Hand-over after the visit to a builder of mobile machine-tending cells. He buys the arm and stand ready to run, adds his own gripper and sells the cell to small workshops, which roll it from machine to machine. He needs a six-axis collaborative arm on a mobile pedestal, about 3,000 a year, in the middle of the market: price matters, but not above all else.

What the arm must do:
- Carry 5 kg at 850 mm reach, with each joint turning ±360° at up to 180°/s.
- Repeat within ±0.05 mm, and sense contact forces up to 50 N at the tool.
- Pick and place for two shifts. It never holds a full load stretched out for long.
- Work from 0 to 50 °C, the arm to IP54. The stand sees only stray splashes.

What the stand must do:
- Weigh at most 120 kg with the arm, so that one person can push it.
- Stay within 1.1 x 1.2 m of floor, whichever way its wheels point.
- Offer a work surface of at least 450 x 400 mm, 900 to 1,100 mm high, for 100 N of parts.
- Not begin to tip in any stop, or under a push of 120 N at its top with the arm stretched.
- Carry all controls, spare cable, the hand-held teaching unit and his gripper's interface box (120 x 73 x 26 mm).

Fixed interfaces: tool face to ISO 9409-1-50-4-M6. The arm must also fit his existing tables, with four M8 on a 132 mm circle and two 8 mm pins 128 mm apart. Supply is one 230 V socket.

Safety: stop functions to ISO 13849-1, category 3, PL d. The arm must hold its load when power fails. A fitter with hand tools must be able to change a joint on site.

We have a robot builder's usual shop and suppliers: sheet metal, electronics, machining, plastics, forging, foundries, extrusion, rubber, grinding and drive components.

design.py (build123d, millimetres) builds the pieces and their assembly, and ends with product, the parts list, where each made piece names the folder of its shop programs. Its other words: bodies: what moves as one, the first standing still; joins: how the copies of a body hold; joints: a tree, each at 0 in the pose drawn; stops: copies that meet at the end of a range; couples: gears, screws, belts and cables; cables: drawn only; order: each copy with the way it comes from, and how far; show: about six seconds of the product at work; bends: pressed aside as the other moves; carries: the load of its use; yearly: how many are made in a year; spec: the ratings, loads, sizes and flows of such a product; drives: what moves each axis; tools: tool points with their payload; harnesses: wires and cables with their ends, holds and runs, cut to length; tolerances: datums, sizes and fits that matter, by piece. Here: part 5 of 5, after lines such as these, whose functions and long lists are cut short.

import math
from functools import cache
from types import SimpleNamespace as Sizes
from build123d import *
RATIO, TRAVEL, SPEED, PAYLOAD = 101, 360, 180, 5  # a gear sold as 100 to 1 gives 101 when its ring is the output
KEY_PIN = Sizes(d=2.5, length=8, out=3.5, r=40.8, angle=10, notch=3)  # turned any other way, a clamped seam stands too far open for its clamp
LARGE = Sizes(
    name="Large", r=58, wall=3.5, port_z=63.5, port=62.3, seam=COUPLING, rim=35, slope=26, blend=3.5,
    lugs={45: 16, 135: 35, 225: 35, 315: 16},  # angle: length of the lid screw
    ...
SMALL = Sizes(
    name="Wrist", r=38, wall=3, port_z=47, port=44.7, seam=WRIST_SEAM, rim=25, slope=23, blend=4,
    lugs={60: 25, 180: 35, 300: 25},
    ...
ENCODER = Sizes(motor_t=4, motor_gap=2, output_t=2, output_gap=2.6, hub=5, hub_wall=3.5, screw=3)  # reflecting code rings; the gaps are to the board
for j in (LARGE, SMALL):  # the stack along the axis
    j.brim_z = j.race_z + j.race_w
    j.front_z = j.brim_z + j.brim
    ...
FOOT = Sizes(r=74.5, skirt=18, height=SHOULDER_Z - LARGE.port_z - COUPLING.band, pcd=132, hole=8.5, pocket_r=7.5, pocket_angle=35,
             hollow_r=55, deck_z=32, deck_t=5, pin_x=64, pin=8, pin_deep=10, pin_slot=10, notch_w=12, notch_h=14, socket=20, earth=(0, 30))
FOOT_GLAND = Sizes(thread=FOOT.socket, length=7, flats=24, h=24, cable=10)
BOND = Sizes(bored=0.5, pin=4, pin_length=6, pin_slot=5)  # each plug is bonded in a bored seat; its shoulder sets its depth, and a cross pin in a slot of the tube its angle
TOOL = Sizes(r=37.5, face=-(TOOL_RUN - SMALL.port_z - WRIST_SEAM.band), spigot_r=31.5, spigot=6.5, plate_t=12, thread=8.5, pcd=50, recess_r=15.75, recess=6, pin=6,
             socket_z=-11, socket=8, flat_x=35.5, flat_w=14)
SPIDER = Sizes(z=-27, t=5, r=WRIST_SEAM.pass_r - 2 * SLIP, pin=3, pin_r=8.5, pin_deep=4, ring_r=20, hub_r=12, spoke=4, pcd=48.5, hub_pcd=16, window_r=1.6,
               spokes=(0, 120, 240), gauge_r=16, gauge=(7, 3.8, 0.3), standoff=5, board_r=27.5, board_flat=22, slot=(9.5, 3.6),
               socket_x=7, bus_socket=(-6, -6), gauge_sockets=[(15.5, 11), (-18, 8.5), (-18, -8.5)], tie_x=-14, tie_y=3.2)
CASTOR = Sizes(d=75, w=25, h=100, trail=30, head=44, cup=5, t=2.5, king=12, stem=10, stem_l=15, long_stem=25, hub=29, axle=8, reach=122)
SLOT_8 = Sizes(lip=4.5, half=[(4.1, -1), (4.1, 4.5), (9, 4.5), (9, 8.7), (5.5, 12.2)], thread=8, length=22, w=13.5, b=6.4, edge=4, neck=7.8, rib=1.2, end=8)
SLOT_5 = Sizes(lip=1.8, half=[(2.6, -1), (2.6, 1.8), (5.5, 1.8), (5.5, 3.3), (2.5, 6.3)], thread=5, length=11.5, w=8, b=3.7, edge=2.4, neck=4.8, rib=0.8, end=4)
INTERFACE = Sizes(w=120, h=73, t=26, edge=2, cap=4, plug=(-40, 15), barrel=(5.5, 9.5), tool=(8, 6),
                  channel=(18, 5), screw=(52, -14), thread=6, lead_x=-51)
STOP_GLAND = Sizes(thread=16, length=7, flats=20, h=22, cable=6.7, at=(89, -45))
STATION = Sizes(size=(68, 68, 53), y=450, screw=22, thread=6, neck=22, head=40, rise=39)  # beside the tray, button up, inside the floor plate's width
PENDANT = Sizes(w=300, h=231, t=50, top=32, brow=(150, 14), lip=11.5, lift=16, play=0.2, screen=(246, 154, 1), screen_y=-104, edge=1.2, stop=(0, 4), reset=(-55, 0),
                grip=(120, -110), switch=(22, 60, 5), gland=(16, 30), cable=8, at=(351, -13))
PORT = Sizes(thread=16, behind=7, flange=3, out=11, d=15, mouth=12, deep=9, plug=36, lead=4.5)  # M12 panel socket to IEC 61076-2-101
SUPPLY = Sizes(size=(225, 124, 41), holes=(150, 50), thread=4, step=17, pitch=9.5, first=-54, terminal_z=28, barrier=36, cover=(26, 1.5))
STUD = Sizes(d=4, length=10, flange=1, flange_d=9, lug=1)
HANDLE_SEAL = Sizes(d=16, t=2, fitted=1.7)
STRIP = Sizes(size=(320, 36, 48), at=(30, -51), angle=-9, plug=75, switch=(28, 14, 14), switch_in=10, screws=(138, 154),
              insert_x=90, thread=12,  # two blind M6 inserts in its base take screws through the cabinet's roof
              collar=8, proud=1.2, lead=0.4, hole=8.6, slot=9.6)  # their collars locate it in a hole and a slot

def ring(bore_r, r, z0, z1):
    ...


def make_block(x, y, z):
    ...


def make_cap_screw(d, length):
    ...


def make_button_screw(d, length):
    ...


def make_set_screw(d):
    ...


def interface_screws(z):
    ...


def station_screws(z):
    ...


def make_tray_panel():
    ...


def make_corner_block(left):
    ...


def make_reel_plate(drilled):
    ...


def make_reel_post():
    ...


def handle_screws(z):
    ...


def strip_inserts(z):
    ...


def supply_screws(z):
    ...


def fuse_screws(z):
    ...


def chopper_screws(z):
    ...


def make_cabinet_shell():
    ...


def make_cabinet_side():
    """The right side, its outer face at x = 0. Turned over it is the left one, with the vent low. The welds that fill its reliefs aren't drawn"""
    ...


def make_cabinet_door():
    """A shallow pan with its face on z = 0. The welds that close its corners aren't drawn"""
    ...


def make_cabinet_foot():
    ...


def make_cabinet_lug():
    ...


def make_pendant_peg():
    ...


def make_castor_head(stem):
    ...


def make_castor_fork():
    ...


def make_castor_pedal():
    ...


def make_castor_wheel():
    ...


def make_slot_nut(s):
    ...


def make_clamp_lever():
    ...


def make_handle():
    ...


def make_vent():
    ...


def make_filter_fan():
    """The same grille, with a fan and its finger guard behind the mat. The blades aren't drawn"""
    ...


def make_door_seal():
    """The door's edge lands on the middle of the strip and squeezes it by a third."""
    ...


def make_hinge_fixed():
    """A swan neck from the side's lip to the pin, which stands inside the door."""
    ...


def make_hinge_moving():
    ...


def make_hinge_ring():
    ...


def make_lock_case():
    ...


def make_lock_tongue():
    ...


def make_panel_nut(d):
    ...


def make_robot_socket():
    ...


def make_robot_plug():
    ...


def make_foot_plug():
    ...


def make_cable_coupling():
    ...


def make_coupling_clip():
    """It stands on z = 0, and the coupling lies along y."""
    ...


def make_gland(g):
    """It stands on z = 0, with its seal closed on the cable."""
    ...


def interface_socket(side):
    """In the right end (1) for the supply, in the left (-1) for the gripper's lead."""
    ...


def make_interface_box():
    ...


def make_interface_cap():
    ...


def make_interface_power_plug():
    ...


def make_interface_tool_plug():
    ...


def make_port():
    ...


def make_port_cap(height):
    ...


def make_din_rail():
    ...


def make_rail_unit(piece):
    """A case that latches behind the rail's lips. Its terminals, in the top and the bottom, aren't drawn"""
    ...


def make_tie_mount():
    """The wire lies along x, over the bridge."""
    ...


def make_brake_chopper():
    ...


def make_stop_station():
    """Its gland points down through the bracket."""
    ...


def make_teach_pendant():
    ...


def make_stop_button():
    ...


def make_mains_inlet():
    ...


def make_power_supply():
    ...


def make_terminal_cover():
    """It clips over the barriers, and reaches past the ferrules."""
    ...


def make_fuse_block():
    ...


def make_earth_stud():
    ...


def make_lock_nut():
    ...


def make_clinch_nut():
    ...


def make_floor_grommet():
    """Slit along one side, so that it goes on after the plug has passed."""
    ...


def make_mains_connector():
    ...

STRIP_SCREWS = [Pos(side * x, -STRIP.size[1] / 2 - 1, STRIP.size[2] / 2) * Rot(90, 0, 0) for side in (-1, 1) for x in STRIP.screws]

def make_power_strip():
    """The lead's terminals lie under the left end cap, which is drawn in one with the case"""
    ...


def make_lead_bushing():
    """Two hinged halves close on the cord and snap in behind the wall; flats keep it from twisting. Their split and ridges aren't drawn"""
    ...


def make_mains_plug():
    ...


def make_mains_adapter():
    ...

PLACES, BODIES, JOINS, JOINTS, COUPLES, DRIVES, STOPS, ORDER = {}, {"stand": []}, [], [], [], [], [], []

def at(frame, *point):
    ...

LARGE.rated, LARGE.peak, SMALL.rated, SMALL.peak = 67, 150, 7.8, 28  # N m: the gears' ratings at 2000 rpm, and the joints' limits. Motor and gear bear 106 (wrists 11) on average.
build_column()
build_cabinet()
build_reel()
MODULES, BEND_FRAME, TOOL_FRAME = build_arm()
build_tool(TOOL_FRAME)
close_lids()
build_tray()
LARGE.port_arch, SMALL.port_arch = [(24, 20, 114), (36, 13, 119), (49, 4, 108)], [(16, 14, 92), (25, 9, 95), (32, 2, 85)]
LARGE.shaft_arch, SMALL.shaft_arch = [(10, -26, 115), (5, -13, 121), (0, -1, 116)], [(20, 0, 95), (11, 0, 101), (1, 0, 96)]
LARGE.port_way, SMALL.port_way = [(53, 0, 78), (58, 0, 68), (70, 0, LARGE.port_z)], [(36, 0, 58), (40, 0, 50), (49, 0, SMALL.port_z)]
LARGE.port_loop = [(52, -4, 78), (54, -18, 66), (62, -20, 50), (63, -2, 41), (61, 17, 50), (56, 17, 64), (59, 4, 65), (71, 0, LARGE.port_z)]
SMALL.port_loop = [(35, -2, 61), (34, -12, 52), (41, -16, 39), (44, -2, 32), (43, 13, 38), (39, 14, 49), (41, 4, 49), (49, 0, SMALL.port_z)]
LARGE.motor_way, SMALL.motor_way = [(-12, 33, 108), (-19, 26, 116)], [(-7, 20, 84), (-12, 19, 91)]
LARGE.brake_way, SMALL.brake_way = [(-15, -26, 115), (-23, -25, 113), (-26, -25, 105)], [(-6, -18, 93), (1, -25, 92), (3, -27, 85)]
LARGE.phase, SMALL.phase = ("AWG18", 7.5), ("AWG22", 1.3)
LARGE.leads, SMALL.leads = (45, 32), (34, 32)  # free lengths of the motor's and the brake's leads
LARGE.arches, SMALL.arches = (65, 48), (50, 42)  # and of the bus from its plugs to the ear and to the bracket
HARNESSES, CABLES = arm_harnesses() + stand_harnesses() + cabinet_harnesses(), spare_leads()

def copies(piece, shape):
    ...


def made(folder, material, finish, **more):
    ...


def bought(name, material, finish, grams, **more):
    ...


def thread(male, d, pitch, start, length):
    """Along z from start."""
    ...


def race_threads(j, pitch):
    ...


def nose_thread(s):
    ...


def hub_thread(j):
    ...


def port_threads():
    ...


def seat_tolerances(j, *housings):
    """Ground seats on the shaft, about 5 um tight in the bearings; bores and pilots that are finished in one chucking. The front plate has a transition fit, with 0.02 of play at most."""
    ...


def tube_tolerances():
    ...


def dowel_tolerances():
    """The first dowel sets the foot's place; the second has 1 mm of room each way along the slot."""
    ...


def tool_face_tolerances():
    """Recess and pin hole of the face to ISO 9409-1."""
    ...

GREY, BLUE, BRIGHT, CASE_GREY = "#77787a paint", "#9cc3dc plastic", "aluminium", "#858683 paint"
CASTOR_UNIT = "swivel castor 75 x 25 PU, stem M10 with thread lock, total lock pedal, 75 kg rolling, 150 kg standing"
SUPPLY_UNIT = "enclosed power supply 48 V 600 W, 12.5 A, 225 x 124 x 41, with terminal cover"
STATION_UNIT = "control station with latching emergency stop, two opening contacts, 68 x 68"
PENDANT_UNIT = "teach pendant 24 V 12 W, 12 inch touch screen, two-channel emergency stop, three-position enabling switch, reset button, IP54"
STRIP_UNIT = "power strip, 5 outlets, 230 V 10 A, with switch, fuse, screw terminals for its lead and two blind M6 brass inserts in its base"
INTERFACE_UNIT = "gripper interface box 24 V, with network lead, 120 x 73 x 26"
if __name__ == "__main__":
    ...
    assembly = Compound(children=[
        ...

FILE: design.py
        *copies("Tray panel", make_tray_panel()),  # Tray panel
        *copies("Right corner block", make_corner_block(False)),  # Right corner block
        *copies("Left corner block", make_corner_block(True)),  # Left corner block
        *copies("Reel back plate", make_reel_plate(True)),  # Reel back plate
        *copies("Reel front plate", make_reel_plate(False)),  # Reel front plate
        *copies("Reel post", make_reel_post()),  # Reel post
        *copies("Cabinet shell", make_cabinet_shell()),  # Cabinet shell
        *copies("Cabinet side", make_cabinet_side()),  # Cabinet side
        *copies("Cabinet door", make_cabinet_door()),  # Cabinet door
        *copies("Cabinet foot", make_cabinet_foot()),  # Cabinet foot
        *copies("Cabinet lug", make_cabinet_lug()),  # Cabinet lug
        *copies("Pendant peg", make_pendant_peg()),  # Pendant peg
        *copies("Castor head", make_castor_head(CASTOR.stem_l)),  # Castor head
        *copies("Front castor head", make_castor_head(CASTOR.long_stem)),  # Front castor head
        *copies("Castor fork", make_castor_fork()),  # Castor fork
        *copies("Castor pedal", make_castor_pedal()),  # Castor pedal
        *copies("Castor wheel", make_castor_wheel()),  # Castor wheel
        *copies("Column slot nut", make_slot_nut(SLOT_8)),  # Column slot nut
        *copies("Rail slot nut", make_slot_nut(SLOT_5)),  # Rail slot nut
        *copies("Clamp lever", make_clamp_lever()),  # Clamp lever
        *copies("Cabinet handle", make_handle()),  # Cabinet handle
        *copies("Handle sealing washer", ring(3, HANDLE_SEAL.d / 2, HANDLE_SEAL.fitted - HANDLE_SEAL.t, HANDLE_SEAL.fitted)),  # Handle sealing washer
        *copies("Vent filter", make_vent()),  # Vent filter
        *copies("Filter fan", make_filter_fan()),  # Filter fan
        *copies("Door seal", make_door_seal()),  # Door seal
        *copies("Door hinge pin leaf", make_hinge_fixed()),  # Door hinge pin leaf
        *copies("Door hinge eye leaf", make_hinge_moving()),  # Door hinge eye leaf
        *copies("Hinge ring", make_hinge_ring()),  # Hinge ring
        *copies("Door lock case", make_lock_case()),  # Door lock case
        *copies("Door lock tongue", make_lock_tongue()),  # Door lock tongue
        *copies("Door lock nut", make_panel_nut(22)),  # Door lock nut
        *copies("Socket nut", make_panel_nut(FOOT.socket)),  # Socket nut
        *copies("Robot socket", make_robot_socket()),  # Robot socket
        *copies("Robot plug", make_robot_plug()),  # Robot plug
        *copies("Foot plug", make_foot_plug()),  # Foot plug
        *copies("Mains inlet", make_mains_inlet()),  # Mains inlet
        *copies("Mains connector", make_mains_connector()),  # Mains connector
        *copies("Power strip", make_power_strip()),  # Power strip

        *copies("Power strip switch", make_block(*STRIP.switch)),  # Power strip switch
        *copies("Power strip screw", make_button_screw(3, 6)),  # Power strip screw
        *copies("Strain relief bushing", make_lead_bushing()),  # Strain relief bushing
        *copies("Mains plug", make_mains_plug()),  # Mains plug
        *copies("Power supply", make_power_supply()),  # Power supply
        *copies("Terminal cover", make_terminal_cover()),  # Terminal cover
        *copies("Bus fuse", make_fuse_block()),  # Bus fuse
        *copies("DIN rail", make_din_rail()),  # DIN rail
        *copies("Rail end stop", make_rail_unit("Rail end stop")),  # Rail end stop
        *copies("Buffer module", make_rail_unit("Buffer module")),  # Buffer module
        *copies("Logic supply", make_rail_unit("Logic supply")),  # Logic supply
        *copies("Control computer", make_rail_unit("Control computer")),  # Control computer
        *copies("Safety controller", make_rail_unit("Safety controller")),  # Safety controller
        *copies("Contactor", make_rail_unit("Contactor")),  # Contactor
        *copies("Brake chopper", make_brake_chopper()),  # Brake chopper
        *copies("Stop station", make_stop_station()),  # Stop station
        *copies("Stop button", make_stop_button()),  # Stop button
        *copies("Teach pendant", make_teach_pendant()),  # Teach pendant
        *copies("Pendant screen", make_block(*PENDANT.screen)),  # Pendant screen
        *copies("Pendant stop button", make_stop_button()),  # Pendant stop button
        *copies("Enabling switch", make_block(*PENDANT.switch)),  # Enabling switch
        *copies("Pendant socket", make_robot_socket()),  # Pendant socket
        *copies("Pendant plug", make_foot_plug()),  # Pendant plug
        *copies("Network socket", make_port()),  # Network socket
        *copies("Network plug", make_port_cap(PORT.plug)),  # Network plug
        *copies("Network cap", make_port_cap(6)),  # Network cap
        *copies("Safeguard socket", make_port()),  # Safeguard socket
        *copies("Safeguard bridge", make_port_cap(9)),  # Safeguard bridge
        *copies("Reset button", ring(0, STATION.neck / 2 + 3, 0, 11)),  # Reset button
        *copies("Stop cable gland", make_gland(STOP_GLAND)),  # Stop cable gland
        *copies("Gland nut", make_panel_nut(STOP_GLAND.thread)),  # Gland nut
        *copies("Foot gland", make_gland(FOOT_GLAND)),  # Foot gland
        *copies("Cable coupling", make_cable_coupling()),  # Cable coupling
        *copies("Coupling clip", make_coupling_clip()),  # Coupling clip
        *copies("Tie mount", make_tie_mount()),  # Tie mount
        *copies("Floor grommet", make_floor_grommet()),  # Floor grommet
        *copies("Interface box", make_interface_box()),  # Interface box
        *copies("Interface end cap", make_interface_cap()),  # Interface end cap
        *copies("Interface power plug", make_interface_power_plug()),  # Interface power plug
        *copies("Interface tool plug", make_interface_tool_plug()),  # Interface tool plug
        *copies("Mains adapter", make_mains_adapter()),  # Mains adapter
        *copies("Earth stud", make_earth_stud()),  # Earth stud
        *copies("Earth nut", make_lock_nut()),  # Earth nut
        *copies("Foot clinch nut", make_clinch_nut()),  # Foot clinch nut
        *copies("Encoder set screw", make_set_screw(ENCODER.screw)),  # Encoder set screw
        *copies("Sensor dowel", ring(0, SPIDER.pin / 2, 0, 8)),  # Sensor dowel
        *copies("Seam key pin", ring(0, KEY_PIN.d / 2, 0, KEY_PIN.length)),  # Seam key pin
        *copies("Tube cross pin", ring(0, BOND.pin / 2, 0, BOND.pin_length)),  # Tube cross pin
        *copies("Tool dowel", ring(0, TOOL.pin / 2, 0, 10)),  # Tool dowel
        *copies("Supply screw", make_button_screw(4, 5)),  # Supply screw
        *copies("Rail screw", make_button_screw(4, 8)),  # Rail screw
        *copies("Clip screw", make_button_screw(4, 12)),  # Clip screw
        *copies("Cabinet nut", make_lock_nut()),  # Cabinet nut
        *copies("Earth screw", make_button_screw(4, 6)),  # Earth screw
        *copies("Stop station screw", make_button_screw(4, 8)),  # Stop station screw
        *copies("Stop bracket screw", make_cap_screw(5, 8)),  # Stop bracket screw
        *copies("Interface screw", make_button_screw(4, 6)),  # Interface screw
        *copies("Peg screw", make_button_screw(6, 20)),  # Peg screw
        *copies("Foot dowel", ring(0, FOOT.pin / 2, 0, 20)),  # Foot dowel
        *copies("Column screw", make_cap_screw(12, 35)),  # Column screw
        *copies("Head bracket screw", make_button_screw(8, 12)),  # Head bracket screw
        *copies("Tray arm screw", make_cap_screw(8, 20)),  # Tray arm screw
        *copies("Tray frame screw", make_button_screw(5, 12)),  # Tray frame screw
        *copies("Corner block screw", make_cap_screw(5, 8)),  # Corner block screw
        *copies("Long tray screw", make_cap_screw(5, 50)),  # Long tray screw
        *copies("Short tray screw", make_cap_screw(5, 25)),  # Short tray screw
        *copies("Reel screw", make_button_screw(8, 14)),  # Reel screw
        *copies("Sheet screw", make_button_screw(6, 12)),  # Sheet screw
        *copies("Strip fixing screw", make_button_screw(6, 12)),  # Strip fixing screw
    ])

product = {
    "name": "Six-axis collaborative robot arm on a pedestal with castors",
    "yearly": 3000,
    "pieces": {
        "Foot": made("foot", "aluminium 6061-T6", BRIGHT, threads=[thread(False, FOOT.socket, 1.5, (0, 0, FOOT.deck_z), FOOT.deck_t)]),
        "Large housing": made("large_housing", "aluminium A356", GREY),
        "Wrist housing": made("wrist_housing", "aluminium A356", GREY),
        "Long wrist housing": made("long_wrist_housing", "aluminium A356", GREY),
        "Elbow bend": made("elbow_bend", "aluminium A356", GREY),
        "Upper tube": made("upper_tube", "aluminium 6061-T6", BRIGHT),
        "Upper tube end": made("upper_tube_end", "aluminium 6061-T6", BRIGHT),
        "Forearm tube": made("forearm_tube", "aluminium 6061-T6", BRIGHT),
        "Forearm flare": made("forearm_flare", "aluminium 6061-T6", BRIGHT),
        "Forearm spigot": made("forearm_spigot", "aluminium 6061-T6", BRIGHT),
        "Tapped half clamp": made("tapped_half_clamp", "aluminium 7075-T6", BRIGHT),
        "Plain half clamp": made("plain_half_clamp", "aluminium 7075-T6", BRIGHT),
        "Clamp seal": bought("self-adhesive foam sealing strip 3 x 1.2", "foam", "black rubber", 0.1),
        "Large band": made("large_band", "rubber NBR", "black rubber"),
        "Forearm band": made("forearm_band", "rubber NBR", "black rubber"),
        "Wrist band": made("wrist_band", "rubber NBR", "black rubber"),
        "Wear ring": bought("PTFE guide tape 7.6 x 0.8", "PTFE", "white plastic", 3, flexible=True),
        "Wrist form ring": made("wrist_form_ring", "rubber NBR", "black rubber"),
        "Forearm form ring": made("forearm_form_ring", "rubber NBR", "black rubber"),
        "Wrist seam O-ring": {"bought": "ORING 61x1"},
        "Forearm seam O-ring": {"bought": "ORING 78x1"},
        "Large lid": made("large_lid", "PC-ABS", BLUE),
        "Large lid gasket": made("large_lid_gasket", "foam", "black rubber"),
        "Large output flange": made("large_output_flange", "aluminium 7075-T6", BRIGHT),
        "Large rotor shaft": made("large_rotor_shaft", "alloy steel 42CrMo4", "bright steel"),
        "Large front plate": made("large_front_plate", "aluminium 6061-T6", BRIGHT),
        "Large cable tube": made("large_cable_tube", "aluminium 6061-T6", BRIGHT),
        "Large cable bracket": made("large_cable_bracket", "steel DC01", "zinc steel"),
        "Large brake star": made("large_brake_star", "steel C45", "blackened steel"),
        "Large clutch plate": made("large_clutch_plate", "spring steel", "steel"),
        "Large cooling plate": made("large_cooling_plate", "aluminium A380", BRIGHT),
        "Large joint board": made("large_joint_board", "FR4", "green"),
        "Large flexspline": bought("strain wave reducer, hat component set 25, 100 to 1, 67 N m", "alloy steel", "bright steel", 120),
        "Large circular spline": bought("strain wave reducer, hat component set 25, 100 to 1, 67 N m", "alloy steel", "grey steel", 175),
        "Large wave generator": bought("strain wave reducer, hat component set 25, 100 to 1, 67 N m", "bearing steel", "bright steel", 185),
        "Large output bearing outer ring": bought("crossed roller bearing 66 x 110 x 21, bolted, with centring recess 85, 21.8 kN, 258 N m", "bearing steel", "bright steel", 480),
        "Large output bearing inner ring": bought("crossed roller bearing 66 x 110 x 21, bolted, with centring recess 85, 21.8 kN, 258 N m", "bearing steel", "bright steel", 450, threads=race_threads(LARGE, 0.7)),
        "Large motor stator": bought("frameless servo motor kit with sleeved leads, stator 85, stack 13, 48 V, 1.4 N m", "laminated silicon steel", "steel", 232),
        "Large motor front winding": bought("frameless servo motor kit with sleeved leads, stator 85, stack 13, 48 V, 1.4 N m", "copper, potted", "copper", 50),
        "Large motor rear winding": bought("frameless servo motor kit with sleeved leads, stator 85, stack 13, 48 V, 1.4 N m", "copper, potted", "copper", 52),
        "Large motor rotor": bought("frameless servo motor kit with sleeved leads, stator 85, stack 13, 48 V, 1.4 N m", "steel ring with neodymium magnets", "nickel", 120),
        "Large shaft bearing inner ring": bought("ball bearing 6806-2RS C3, 30 x 42 x 7", "bearing steel", "bright steel", 12),
        "Large shaft bearing outer ring": bought("ball bearing 6806-2RS C3, 30 x 42 x 7", "bearing steel", "bright steel", 12),
        "Large tube bearing inner ring": bought("ball bearing 6704-2RS, 20 x 27 x 4", "bearing steel", "bright steel", 3),
        "Large tube bearing outer ring": bought("ball bearing 6704-2RS, 20 x 27 x 4", "bearing steel", "bright steel", 3),
        "Large wave spring": bought("wave spring washer 39 x 42 x 0.45, 6 waves, free height 1.6, 100 N at 1", "spring steel", "steel", 0.6, flexible=True),
        "Large input seal": bought("shaft seal 29 x 38 x 4", "rubber NBR", "black rubber", 2),
        "Large output seal": bought("shaft seal 90 x 110 x 6", "rubber NBR", "black rubber", 22),
        "Large brake washer": bought("hardened shim washer 30 x 37 x 0.5", "spring steel", "steel", 1.4),
        "Large brake spring": bought("nested wave spring washer 30 x 37, 2 turns of 0.45, free height 3.3, 110 N at 2", "spring steel", "steel", 2.5, flexible=True),
        "Large clutch lining": bought("friction washer 30.4 x 37 x 0.5, resin-bonded lining, friction 0.35", "phenolic", "dark brown", 0.3),
        "Large brake solenoid": bought("tubular brake solenoid 12 V 3 W, 14 x 22, hardened pin 6, stroke 3, spring applied", "steel", "zinc steel", 19, threads=nose_thread(LARGE.solenoid)),
        "Large brake pin": bought("tubular brake solenoid 12 V 3 W, 14 x 22, hardened pin 6, stroke 3, spring applied", "hardened steel", "bright steel", 8),
        "Large retaining ring": bought("spiral retaining ring for shaft 30, 0.6 thick", "spring steel", "blackened steel", 0.7, flexible=True),
        "Large bore retaining ring": bought("spiral retaining ring for bore 42, 0.6 thick", "spring steel", "blackened steel", 1, flexible=True),
        "Large motor encoder ring": bought("reflecting optical code ring 38, bore 30, 1340 lines and index", "aluminium", "chrome", 4.5),
        "Large output encoder ring": bought("absolute reflecting optical code ring 36 on hub, bore 20, 22 bits with its reader", "aluminium", "chrome", 7, threads=hub_thread(LARGE)),
        "Large thermal pad": bought("self-adhesive thermal pad 16 x 15 x 3.5", "silicone", "light blue", 6),
        "Large cable bush": bought("flanged nylon bush 16 x 17 x 4", "PA6", "white plastic", 0.2),
        "Large gear screw": {"bought": "ISO4762 M4x35 thread lock"},
        "Large output screw": {"bought": "ISO4762 M4x25 thread lock"},
        "Wrist lid": made("wrist_lid", "PC-ABS", BLUE),
        "Wrist lid gasket": made("wrist_lid_gasket", "foam", "black rubber"),
        "Wrist output flange": made("wrist_output_flange", "aluminium 7075-T6", BRIGHT),
        "Wrist rotor shaft": made("wrist_rotor_shaft", "alloy steel 42CrMo4", "bright steel"),
        "Wrist front plate": made("wrist_front_plate", "aluminium 6061-T6", BRIGHT),
        "Wrist cable tube": made("wrist_cable_tube", "aluminium 6061-T6", BRIGHT),
        "Wrist cable bracket": made("wrist_cable_bracket", "steel DC01", "zinc steel"),
        "Wrist brake star": made("wrist_brake_star", "steel C45", "blackened steel"),
        "Wrist clutch plate": made("wrist_clutch_plate", "spring steel", "steel"),
        "Wrist cooling plate": made("wrist_cooling_plate", "aluminium A380", BRIGHT),
        "Wrist joint board": made("wrist_joint_board", "FR4", "green"),
        "Wrist flexspline": bought("strain wave reducer, hat component set 14, 100 to 1, 7.8 N m", "alloy steel", "bright steel", 40),
        "Wrist circular spline": bought("strain wave reducer, hat component set 14, 100 to 1, 7.8 N m", "alloy steel", "grey steel", 40),
        "Wrist wave generator": bought("strain wave reducer, hat component set 14, 100 to 1, 7.8 N m", "bearing steel", "bright steel", 32),
        "Wrist output bearing outer ring": bought("crossed roller bearing 38 x 70 x 13.5, bolted, with centring recess 50, 5.8 kN, 74 N m", "bearing steel", "bright steel", 145),
        "Wrist output bearing inner ring": bought("crossed roller bearing 38 x 70 x 13.5, bolted, with centring recess 50, 5.8 kN, 74 N m", "bearing steel", "bright steel", 125, threads=race_threads(SMALL, 0.5)),
        "Wrist motor stator": bought("frameless servo motor kit with sleeved leads, stator 50, stack 14, 48 V, 0.42 N m", "laminated silicon steel", "steel", 86),
        "Wrist motor front winding": bought("frameless servo motor kit with sleeved leads, stator 50, stack 14, 48 V, 0.42 N m", "copper, potted", "copper", 13),
        "Wrist motor rear winding": bought("frameless servo motor kit with sleeved leads, stator 50, stack 14, 48 V, 0.42 N m", "copper, potted", "copper", 14),
        "Wrist motor rotor": bought("frameless servo motor kit with sleeved leads, stator 50, stack 14, 48 V, 0.42 N m", "steel ring with neodymium magnets", "nickel", 49),
        "Wrist shaft bearing inner ring": bought("ball bearing 6704-2RS C3, 20 x 27 x 4", "bearing steel", "bright steel", 3),
        "Wrist shaft bearing outer ring": bought("ball bearing 6704-2RS C3, 20 x 27 x 4", "bearing steel", "bright steel", 3),
        "Wrist tube bearing inner ring": bought("ball bearing 6701-2RS, 12 x 18 x 4", "bearing steel", "bright steel", 1.5),
        "Wrist tube bearing outer ring": bought("ball bearing 6701-2RS, 12 x 18 x 4", "bearing steel", "bright steel", 1.5),
        "Wrist wave spring": bought("wave spring washer 24 x 27 x 0.3, 4 waves, free height 1.75, 25 N at 1", "spring steel", "steel", 0.3, flexible=True),
        "Wrist input seal": bought("shaft seal 19 x 27 x 4", "rubber NBR", "black rubber", 1),
        "Wrist output seal": bought("shaft seal 56 x 70 x 4", "rubber NBR", "black rubber", 7),
        "Wrist brake washer": bought("hardened shim washer 20 x 23 x 0.5", "spring steel", "steel", 0.4),
        "Wrist brake spring": bought("nested wave spring washer 20 x 23, 2 turns of 0.3, free height 3.1, 40 N at 2", "spring steel", "steel", 0.5, flexible=True),
        "Wrist clutch lining": bought("friction washer 20.4 x 23 x 0.5, resin-bonded lining, friction 0.35", "phenolic", "dark brown", 0.1),
        "Wrist brake solenoid": bought("tubular brake solenoid 12 V 1.5 W, 8 x 20, hardened pin 4, stroke 3, spring applied", "steel", "zinc steel", 5, threads=nose_thread(SMALL.solenoid)),
        "Wrist brake pin": bought("tubular brake solenoid 12 V 1.5 W, 8 x 20, hardened pin 4, stroke 3, spring applied", "hardened steel", "bright steel", 3),
        "Wrist retaining ring": bought("spiral retaining ring for shaft 20, 0.6 thick", "spring steel", "blackened steel", 0.5, flexible=True),
        "Wrist bore retaining ring": bought("spiral retaining ring for bore 27, 0.6 thick", "spring steel", "blackened steel", 0.6, flexible=True),
        "Wrist motor encoder ring": bought("reflecting optical code ring 25, bore 20, 865 lines and index", "aluminium", "chrome", 2),
        "Wrist output encoder ring": bought("absolute reflecting optical code ring 26 on hub, bore 12, 22 bits with its reader", "aluminium", "chrome", 4.5, threads=hub_thread(SMALL)),
        "Wrist thermal pad": bought("self-adhesive thermal pad 9 x 12 x 3.5", "silicone", "light blue", 1.5),
        "Wrist cable bush": bought("flanged nylon bush 8 x 9 x 4", "PA6", "white plastic", 0.1),
        "Wrist gear screw": {"bought": "ISO4762 M3x25 thread lock"},
        "Wrist output screw": {"bought": "ISO4762 M3x16 thread lock"},
        "Sensor sleeve": made("sensor_sleeve", "aluminium 6061-T6", BRIGHT),
        "Sensor spider": made("sensor_spider", "aluminium 7075-T6", BRIGHT),
        "Tool flange": made("tool_flange", "aluminium 7075-T6", BRIGHT),
        "Tool board": made("tool_board", "FR4", "green"),
        "Strain gauge": bought("strain gauge, two full bridges of 1 kohm matched to aluminium, with leads and JST SH plug", "polyimide", "orange", 0.1),
        "Tool flange O-ring": {"bought": "ORING 61x1.5"},
        "Tool socket": bought("M8 panel socket, 8 pins", "brass", "nickel", 5, threads=[thread(True, TOOL.socket, 1, (0, 0, 0), -6)]),
        "Tool changer": bought("manual tool changer, robot side, ISO 9409-1-50-4-M6", "aluminium", "black paint", 140),
        "Tool changer pin": bought("manual tool changer, robot side, ISO 9409-1-50-4-M6", "steel", "bright steel", 1),
        "Board standoff": bought("hexagon standoff M3 x 5, male 10", "steel", "zinc steel", 1.3, threads=[thread(True, 3, 0.5, (0, 0, 0), -10), thread(False, 3, 0.5, (0, 0, SPIDER.standoff), -4)]),
        "Large board screw": {"bought": "ISO4762 M3x22 thread lock"},
        "Wrist board screw": {"bought": "ISO4762 M3x18 thread lock"},
        "Wrist bracket screw": {"bought": "ISO4762 M3x20 thread lock"},
        "Tool board screw": {"bought": "ISO4762 M3x5 thread lock"},
        "Sensor screw": {"bought": "ISO4762 M3x10 thread lock"},
        "Tool screw": {"bought": "ISO4762 M6x16 thread lock"},
        "Clamp screw": {"bought": "ISO4762 M5x20 thread lock"},
        "Wrist seam screw": {"bought": "ISO7380 M3x8 thread lock"},
        "Forearm screw": {"bought": "ISO7380 M4x10 thread lock"},
        "Short lid screw": {"bought": "ISO4762 M3x16 nylon patch", "finish": "zinc steel"},
        "Middle lid screw": {"bought": "ISO4762 M3x25 nylon patch", "finish": "zinc steel"},
        "Long lid screw": {"bought": "ISO4762 M3x35 nylon patch", "finish": "zinc steel"},
        "Foot screw": {"bought": "ISO4762 M8x30", "finish": "zinc steel"},
        "Wrist seam countersunk screw": bought("ISO 14581 M3x8 countersunk screw, thread lock", "steel", "zinc steel", 0.5, threads=[thread(True, 3, 0.5, (0, 0, -1.5), -6.5)]),
        "Upper cable tie": bought("cable tie 4.8 x 370", "PA6", "black plastic", 2, flexible=True),
        "Forearm cable tie": bought("cable tie 4.8 x 300", "PA6", "black plastic", 1.7, flexible=True),
        "Lead tie": bought("cable tie 4.8 x 120", "PA6", "black plastic", 0.6, flexible=True),
        "Floor plate": made("floor_plate", "mild steel S235", "#cfcbc8 paint"),
        "Column": made("column", "aluminium 6063-T6", BRIGHT),
        "Arm plate": made("arm_plate", "aluminium 6061-T6", BRIGHT),
        "Head bracket": made("head_bracket", "steel DC01", CASE_GREY),
        "Stop bracket": made("stop_bracket", "steel DC01", CASE_GREY),
        "Tray arm": made("tray_arm", "aluminium 6061-T6", BRIGHT),
        "Tray cross rail": made("tray_cross_rail", "aluminium 6063-T6", BRIGHT),
        "Tray side rail": made("tray_side_rail", "aluminium 6063-T6", BRIGHT),
        "Tray panel": made("tray_panel", "MDF", "#ecebe4 paint"),
        "Right corner block": made("right_corner_block", "ABS", "#f0eee4 plastic"),
        "Left corner block": made("left_corner_block", "ABS", "#f0eee4 plastic"),
        "Reel back plate": made("reel_back_plate", "mild steel S235", "black paint"),
        "Reel front plate": made("reel_front_plate", "mild steel S235", "black paint"),
        "Reel post": made("reel_post", "mild steel S235", "black paint"),
        "Cabinet shell": made("cabinet_shell", "steel DC01", CASE_GREY),
        "Cabinet side": made("cabinet_side", "steel DC01", CASE_GREY),
        "Cabinet door": made("cabinet_door", "steel DC01", CASE_GREY),
        "Cabinet foot": made("cabinet_foot", "steel DC01", CASE_GREY),
        "Cabinet lug": made("cabinet_lug", "steel DC01", CASE_GREY),
        "Pendant peg": made("pendant_peg", "aluminium 6061-T6", BRIGHT),
        "Castor head": bought(CASTOR_UNIT, "zinc steel", "zinc steel", 57, threads=[thread(True, CASTOR.stem, 1.5, (0, 0, 0), CASTOR.stem_l)]),
        "Front castor head": bought(CASTOR_UNIT, "zinc steel", "zinc steel", 63, threads=[thread(True, CASTOR.stem, 1.5, (0, 0, 0), CASTOR.long_stem)]),
        "Castor fork": bought(CASTOR_UNIT, "zinc steel", "zinc steel", 156),
        "Castor pedal": bought(CASTOR_UNIT, "PA6", "#c8202a plastic", 14),
        "Castor wheel": bought(CASTOR_UNIT, "polyurethane on PA6", "grey", 101),
        "Column slot nut": bought("T-slot nut for profile, slot 8, M8, steel", "mild steel", "zinc steel", 12, threads=[thread(False, 8, 1.25, (0, 0, SLOT_8.rib), -SLOT_8.rib - SLOT_8.b)]),
        "Rail slot nut": bought("T-slot nut for profile, slot 5, M5, steel", "mild steel", "zinc steel", 2.2, threads=[thread(False, 5, 0.8, (0, 0, SLOT_5.rib), -SLOT_5.rib - SLOT_5.b)]),
        "Clamp lever": bought("adjustable clamping lever 70, M8 x 20", "zinc", "black paint", 85, threads=[thread(True, 8, 1.25, (0, 0, 0), -20)]),
        "Cabinet handle": bought("bridge handle 126, M6 brass inserts", "PA6", "black plastic", 70, threads=[thread(False, 6, 1, (x, 0, 0), 12) for x, _, _ in handle_screws(0)]),
        "Handle sealing washer": bought("sealing washer 6 x 16 x 2, steel backed", "rubber EPDM", "black rubber", 1),
        "Vent filter": bought("snap-in cabinet filter grille 140 x 160", "ABS", "black plastic", 110),
        "Filter fan": bought("snap-in cabinet filter fan 24 V 5.5 W, 140 x 160, 43 m3/h through both filters, with finger guard", "ABS", "black plastic", 340),
        "Door seal": bought("self-adhesive foam sealing strip 8 x 6", "foam", "black rubber", 13),
        "Door hinge pin leaf": bought("concealed weld-on lift-off hinge, 70 mm, pin half", "mild steel", "steel", 57),
        "Door hinge eye leaf": bought("concealed weld-on lift-off hinge, 70 mm, eye half", "mild steel", "steel", 18),
        "Hinge ring": {"bought": "DIN6799 5"},
        "Door lock case": bought("quarter-turn cabinet lock, M22, with tongue", "zinc", "black paint", 45, threads=[thread(True, 22, 1.5, (0, 0, 0), -29)]),
        "Door lock tongue": bought("quarter-turn cabinet lock, M22, with tongue", "zinc", "black paint", 35),
        "Door lock nut": bought("panel nut M22 x 1.5", "steel", "zinc steel", 7, threads=[thread(False, 22, 1.5, (0, 0, 0), 3.5)]),
        "Socket nut": bought("panel nut M20 x 1.5", "brass", "nickel", 6, threads=[thread(False, FOOT.socket, 1.5, (0, 0, 0), 3.5)]),
        "Robot socket": bought("M23 panel socket, 6 pins, 28 A", "brass", "nickel", 45, threads=[thread(True, FOOT.socket, 1.5, (0, 0, 0), -6), thread(True, 23, 1, (0, 0, 8), 12)]),
        "Robot plug": bought("M23 angled plug, 6 pins, 28 A", "brass", "nickel", 160, threads=[thread(False, 23, 1, (0, 0, -10), 10)]),
        "Foot plug": bought("M23 straight plug, 6 pins, 28 A", "brass", "nickel", 110, threads=[thread(False, 23, 1, (0, 0, -10), 10)]),
        "Mains inlet": bought("IEC appliance inlet C14, 10 A, with fuse, snap-in, 1.5 mm panel", "PA6", "black plastic", 17),
        "Mains connector": bought("IEC C13 angled connector 250 V 10 A", "PVC", "black plastic", 30),
        "Power strip": bought(STRIP_UNIT, "ABS V0", "black plastic", 450,
                              threads=[{"male": False, "d": 3, "pitch": 0.5, "from": at(p), "to": at(p, 0, 0, -8)} for p in STRIP_SCREWS] + [thread(False, 6, 1, p, STRIP.thread) for p in strip_inserts(-STRIP.proud)]),
        "Power strip switch": bought(STRIP_UNIT, "PC", "#c8202a plastic", 2),
        "Power strip screw": bought(STRIP_UNIT, "steel", "zinc steel", 0.6, threads=[thread(True, 3, 0.5, (0, 0, 0), -6)]),
        "Strain relief bushing": bought("strain relief bushing, hole 14 x 12.6, round cord 8", "PA6", "black plastic", 2.1),
        "Mains plug": bought("side-entry mains plug 250 V 10 A", "PVC", "black plastic", 25),
        "Power supply": bought(SUPPLY_UNIT, "aluminium", "aluminium", 980, threads=[thread(False, 4, 0.7, p, SUPPLY.thread) for p in supply_screws(0)]),
        "Terminal cover": bought(SUPPLY_UNIT, "PC V0", "clear", 5),
        "Bus fuse": bought("covered fuse block with screw terminals and a 6.3 x 32 fuse, T 12 A, 125 V DC", "PA6 V0", "black plastic", 18, threads=[thread(False, 4, 0.7, p, SUPPLY.thread) for p in fuse_screws(0)]),
        "DIN rail": bought("top hat rail 35 x 7.5, 282 long", "mild steel", "zinc steel", 102),
        "Rail end stop": bought("end stop for top hat rail", "PA6 V0", "grey plastic", 7),
        "Buffer module": bought("capacitor buffer module for top hat rail, 48 V, 20 A for 0.1 s, with through terminals and a signal output", "aluminium", "aluminium", 740),
        "Logic supply": bought("DC converter for top hat rail, 48 V to 24 V, 60 W, three pairs of outputs, common minus", "PC V0", "dark grey plastic", 240),
        "Control computer": bought("industrial computer for top hat rail, 24 V, with terminated RS-485, three network ports, two digital inputs and an output", "PC V0", "grey plastic", 115),
        "Safety controller": bought("two-channel programmable safety controller 24 V, category 3 PL d, with motion monitoring over RS-485, 12 safe inputs, 4 safe outputs and two fused 24 V feeds", "PA6 V0", "yellow plastic", 300),
        "Contactor": bought("contactor 20 A at 48 V DC, with mirror contact, coil 24 V 2.4 W with suppressor", "PA6 V0", "grey plastic", 360),
        "Brake chopper": bought("brake chopper 53 V with 4.7 ohm resistor, 600 W for 5 s, 60 W mean, with discharge input", "aluminium", "aluminium", 550, threads=[thread(False, 4, 0.7, p, SUPPLY.thread) for p in chopper_screws(0)]),
        "Stop station": bought(STATION_UNIT, "PC", "yellow plastic", 160, threads=[thread(False, 4, 0.7, p, STATION.thread) for p in station_screws(0)]),
        "Stop button": bought(STATION_UNIT, "PC", "#c8202a plastic", 25),
        "Teach pendant": bought(PENDANT_UNIT, "PC-ABS", "#6f8595 plastic", 1650),
        "Pendant screen": bought(PENDANT_UNIT, "glass", "black plastic", 95),
        "Pendant stop button": bought(PENDANT_UNIT, "PC", "#c8202a plastic", 25),
        "Reset button": bought(PENDANT_UNIT, "PC", "blue plastic", 8),
        "Enabling switch": bought(PENDANT_UNIT, "PC", "black plastic", 8),
        "Pendant socket": bought("M23 panel socket, 17 pins, with leads", "brass", "nickel", 45, threads=[thread(True, FOOT.socket, 1.5, (0, 0, 0), -6), thread(True, 23, 1, (0, 0, 8), 12)]),
        "Pendant plug": bought("M23 straight plug, 17 pins", "brass", "nickel", 110, threads=[thread(False, 23, 1, (0, 0, -10), 10)]),
        "Network socket": bought("M12 panel socket, D-coded, with RJ45 lead", "brass", "nickel", 20, threads=port_threads()),
        "Network plug": bought("M12 straight plug, D-coded, moulded on its lead", "PA6", "black plastic", 12, threads=[thread(True, PORT.mouth, 1, (0, 0, 0), 2 - PORT.deep)]),
        "Network cap": bought("M12 sealing cap", "PA6", "black plastic", 2, threads=[thread(True, PORT.mouth, 1, (0, 0, 0), 2 - PORT.deep)]),
        "Safeguard socket": bought("M12 panel socket, 8 pins, with leads", "brass", "nickel", 20, threads=port_threads()),
        "Safeguard bridge": bought("M12 bridging plug, 8 pins", "PA6", "yellow plastic", 3, threads=[thread(True, PORT.mouth, 1, (0, 0, 0), 2 - PORT.deep)]),
        "Stop cable gland": bought("cable gland M16 x 1.5, for 5 to 9", "brass", "nickel", 28, threads=[thread(True, STOP_GLAND.thread, 1.5, (0, 0, 0), -STOP_GLAND.length)]),
        "Gland nut": bought("panel nut M16 x 1.5", "brass", "nickel", 5, threads=[thread(False, STOP_GLAND.thread, 1.5, (0, 0, 0), 3.5)]),
        "Foot gland": bought("cable gland M20 x 1.5, for 7 to 13", "brass", "nickel", 42, threads=[thread(True, FOOT_GLAND.thread, 1.5, (0, 0, 0), -FOOT_GLAND.length)]),
        "Cable coupling": bought("M23 cable coupling, 6 pins, 28 A", "brass", "nickel", 105, threads=[thread(True, 23, 1, (0, 0, 0), 12)]),
        "Coupling clip": bought("snap-in pipe clip 25", "PA6", "black plastic", 4),
        "Tie mount": bought("self-adhesive cable tie mount 12.5 x 12.5", "PA6", "black plastic", 0.3),
        "Floor grommet": bought("split cable grommet for a 30 hole", "rubber EPDM", "black rubber", 10),
        "Interface box": bought(INTERFACE_UNIT, "aluminium", GREY, 230, threads=[thread(False, 4, 0.7, p, INTERFACE.thread) for p in interface_screws(0)]),
        "Interface end cap": bought(INTERFACE_UNIT, "PA6", "black plastic", 10,
                                    threads=[{"male": False, "d": INTERFACE.tool[0], "pitch": 1, "from": at(interface_socket(-1)), "to": at(interface_socket(-1), 0, 0, -INTERFACE.cap)}]),
        "Interface power plug": bought("angled barrel plug 5.5 x 2.1", "PVC", "black plastic", 5),
        "Interface tool plug": bought("M8 straight plug, 4 pins, moulded on its lead", "PA6", "black plastic", 4, threads=[thread(True, INTERFACE.tool[0], 1, (0, 0, 0), -INTERFACE.tool[1])]),
        "Mains adapter": bought("plug-in mains adapter 230 V to 24 V, 24 W, double insulated", "PC V0", "black plastic", 60),
        "Earth stud": bought("earthing weld stud M4 x 10 with wide flange, steel 4.8, copper plated", "mild steel S235", "copper plated steel", 0.9, threads=[thread(True, STUD.d, 0.7, (0, 0, 2), STUD.length - 2)]),
        "Earth nut": {"bought": "ISO10511 M4"},
        "Foot clinch nut": {"bought": "CLINCH M6"},
        "Encoder set screw": {"bought": "ISO4026 M3x3 thread lock"},
        "Sensor dowel": {"bought": "ISO2338 3x8"},
        "Seam key pin": {"bought": "ISO2338 2.5x8"},
        "Tube cross pin": {"bought": "ISO2338 4x6"},
        "Tool dowel": {"bought": "ISO2338 6x10"},
        "Supply screw": {"bought": "ISO7380 M4x5 thread lock"},
        "Rail screw": {"bought": "ISO7380 M4x8"},
        "Clip screw": {"bought": "ISO7380 M4x12"},
        "Cabinet nut": {"bought": "ISO10511 M4"},
        "Earth screw": {"bought": "ISO7380 M4x6 thread lock"},
        "Stop station screw": {"bought": "ISO7380 M4x8"},
        "Stop bracket screw": {"bought": "ISO4762 M5x8"},
        "Interface screw": {"bought": "ISO7380 M4x6 thread lock"},
        "Peg screw": {"bought": "ISO7380 M6x20 thread lock"},
        "Foot dowel": {"bought": "ISO2338 8x20"},
        "Column screw": {"bought": "ISO4762 M12x35"},
        "Head bracket screw": {"bought": "ISO7380 M8x12"},
        "Tray arm screw": {"bought": "ISO4762 M8x20"},
        "Tray frame screw": {"bought": "ISO7380 M5x12"},
        "Corner block screw": {"bought": "ISO4762 M5x8"},
        "Long tray screw": {"bought": "ISO4762 M5x50"},
        "Short tray screw": {"bought": "ISO4762 M5x25"},
        "Reel screw": {"bought": "ISO7380 M8x14", "finish": "zinc steel"},
        "Sheet screw": {"bought": "ISO7380 M6x12 thread lock"},
        "Strip fixing screw": {"bought": "ISO7380 M6x12 nylon patch"},
    },
    "bodies": BODIES,
    "joins": JOINS,
    "joints": JOINTS,
    "couples": COUPLES,
    "stops": STOPS,
    "bends": [["Door seal-1", "Cabinet door-1"]],
    "drives": DRIVES,
    "tools": [{"on": "Tool flange-1", "at": at(TOOL_FRAME, 0, 0, TOOL.face), "payload_kg": PAYLOAD}],
    "carries": [{"on": ["Tray panel-1"], "newtons": 100}],
    "harnesses": HARNESSES,
    "cables": CABLES,
    "order": ORDER,
    "tolerances": seat_tolerances(LARGE, "Large housing") | seat_tolerances(SMALL, "Wrist housing", "Long wrist housing") | tube_tolerances() | dowel_tolerances() | tool_face_tolerances(),
    "show": [
        {"move": {"base": -35, "shoulder": 16, "elbow": 7, "wrist 1": 23, "wrist 3": -180}, "seconds": 1.3},
        {"move": {"base": -20, "shoulder": -5, "elbow": -25, "wrist 1": -30, "wrist 2": 45}, "seconds": 1.1},
        {"move": {"base": 15, "shoulder": 10, "elbow": -50, "wrist 1": -85, "wrist 2": -45, "wrist 3": 180}, "seconds": 2.2},
        {"move": {"base": 8, "shoulder": 19, "elbow": 0, "wrist 1": 19, "wrist 2": 0}, "seconds": 1.2},
        {"move": {"base": 0, "shoulder": 0, "elbow": 0, "wrist 1": 0, "wrist 3": 0}, "seconds": 1.2},
    ],
    "spec": {"grams": 105500, "volts": 48, "watts": 570, "ip": 54, "celsius": [0, 50], "mates": [["Tool flange-1", "PCD 50"], ["Foot-1", "PCD 132"]]},
}
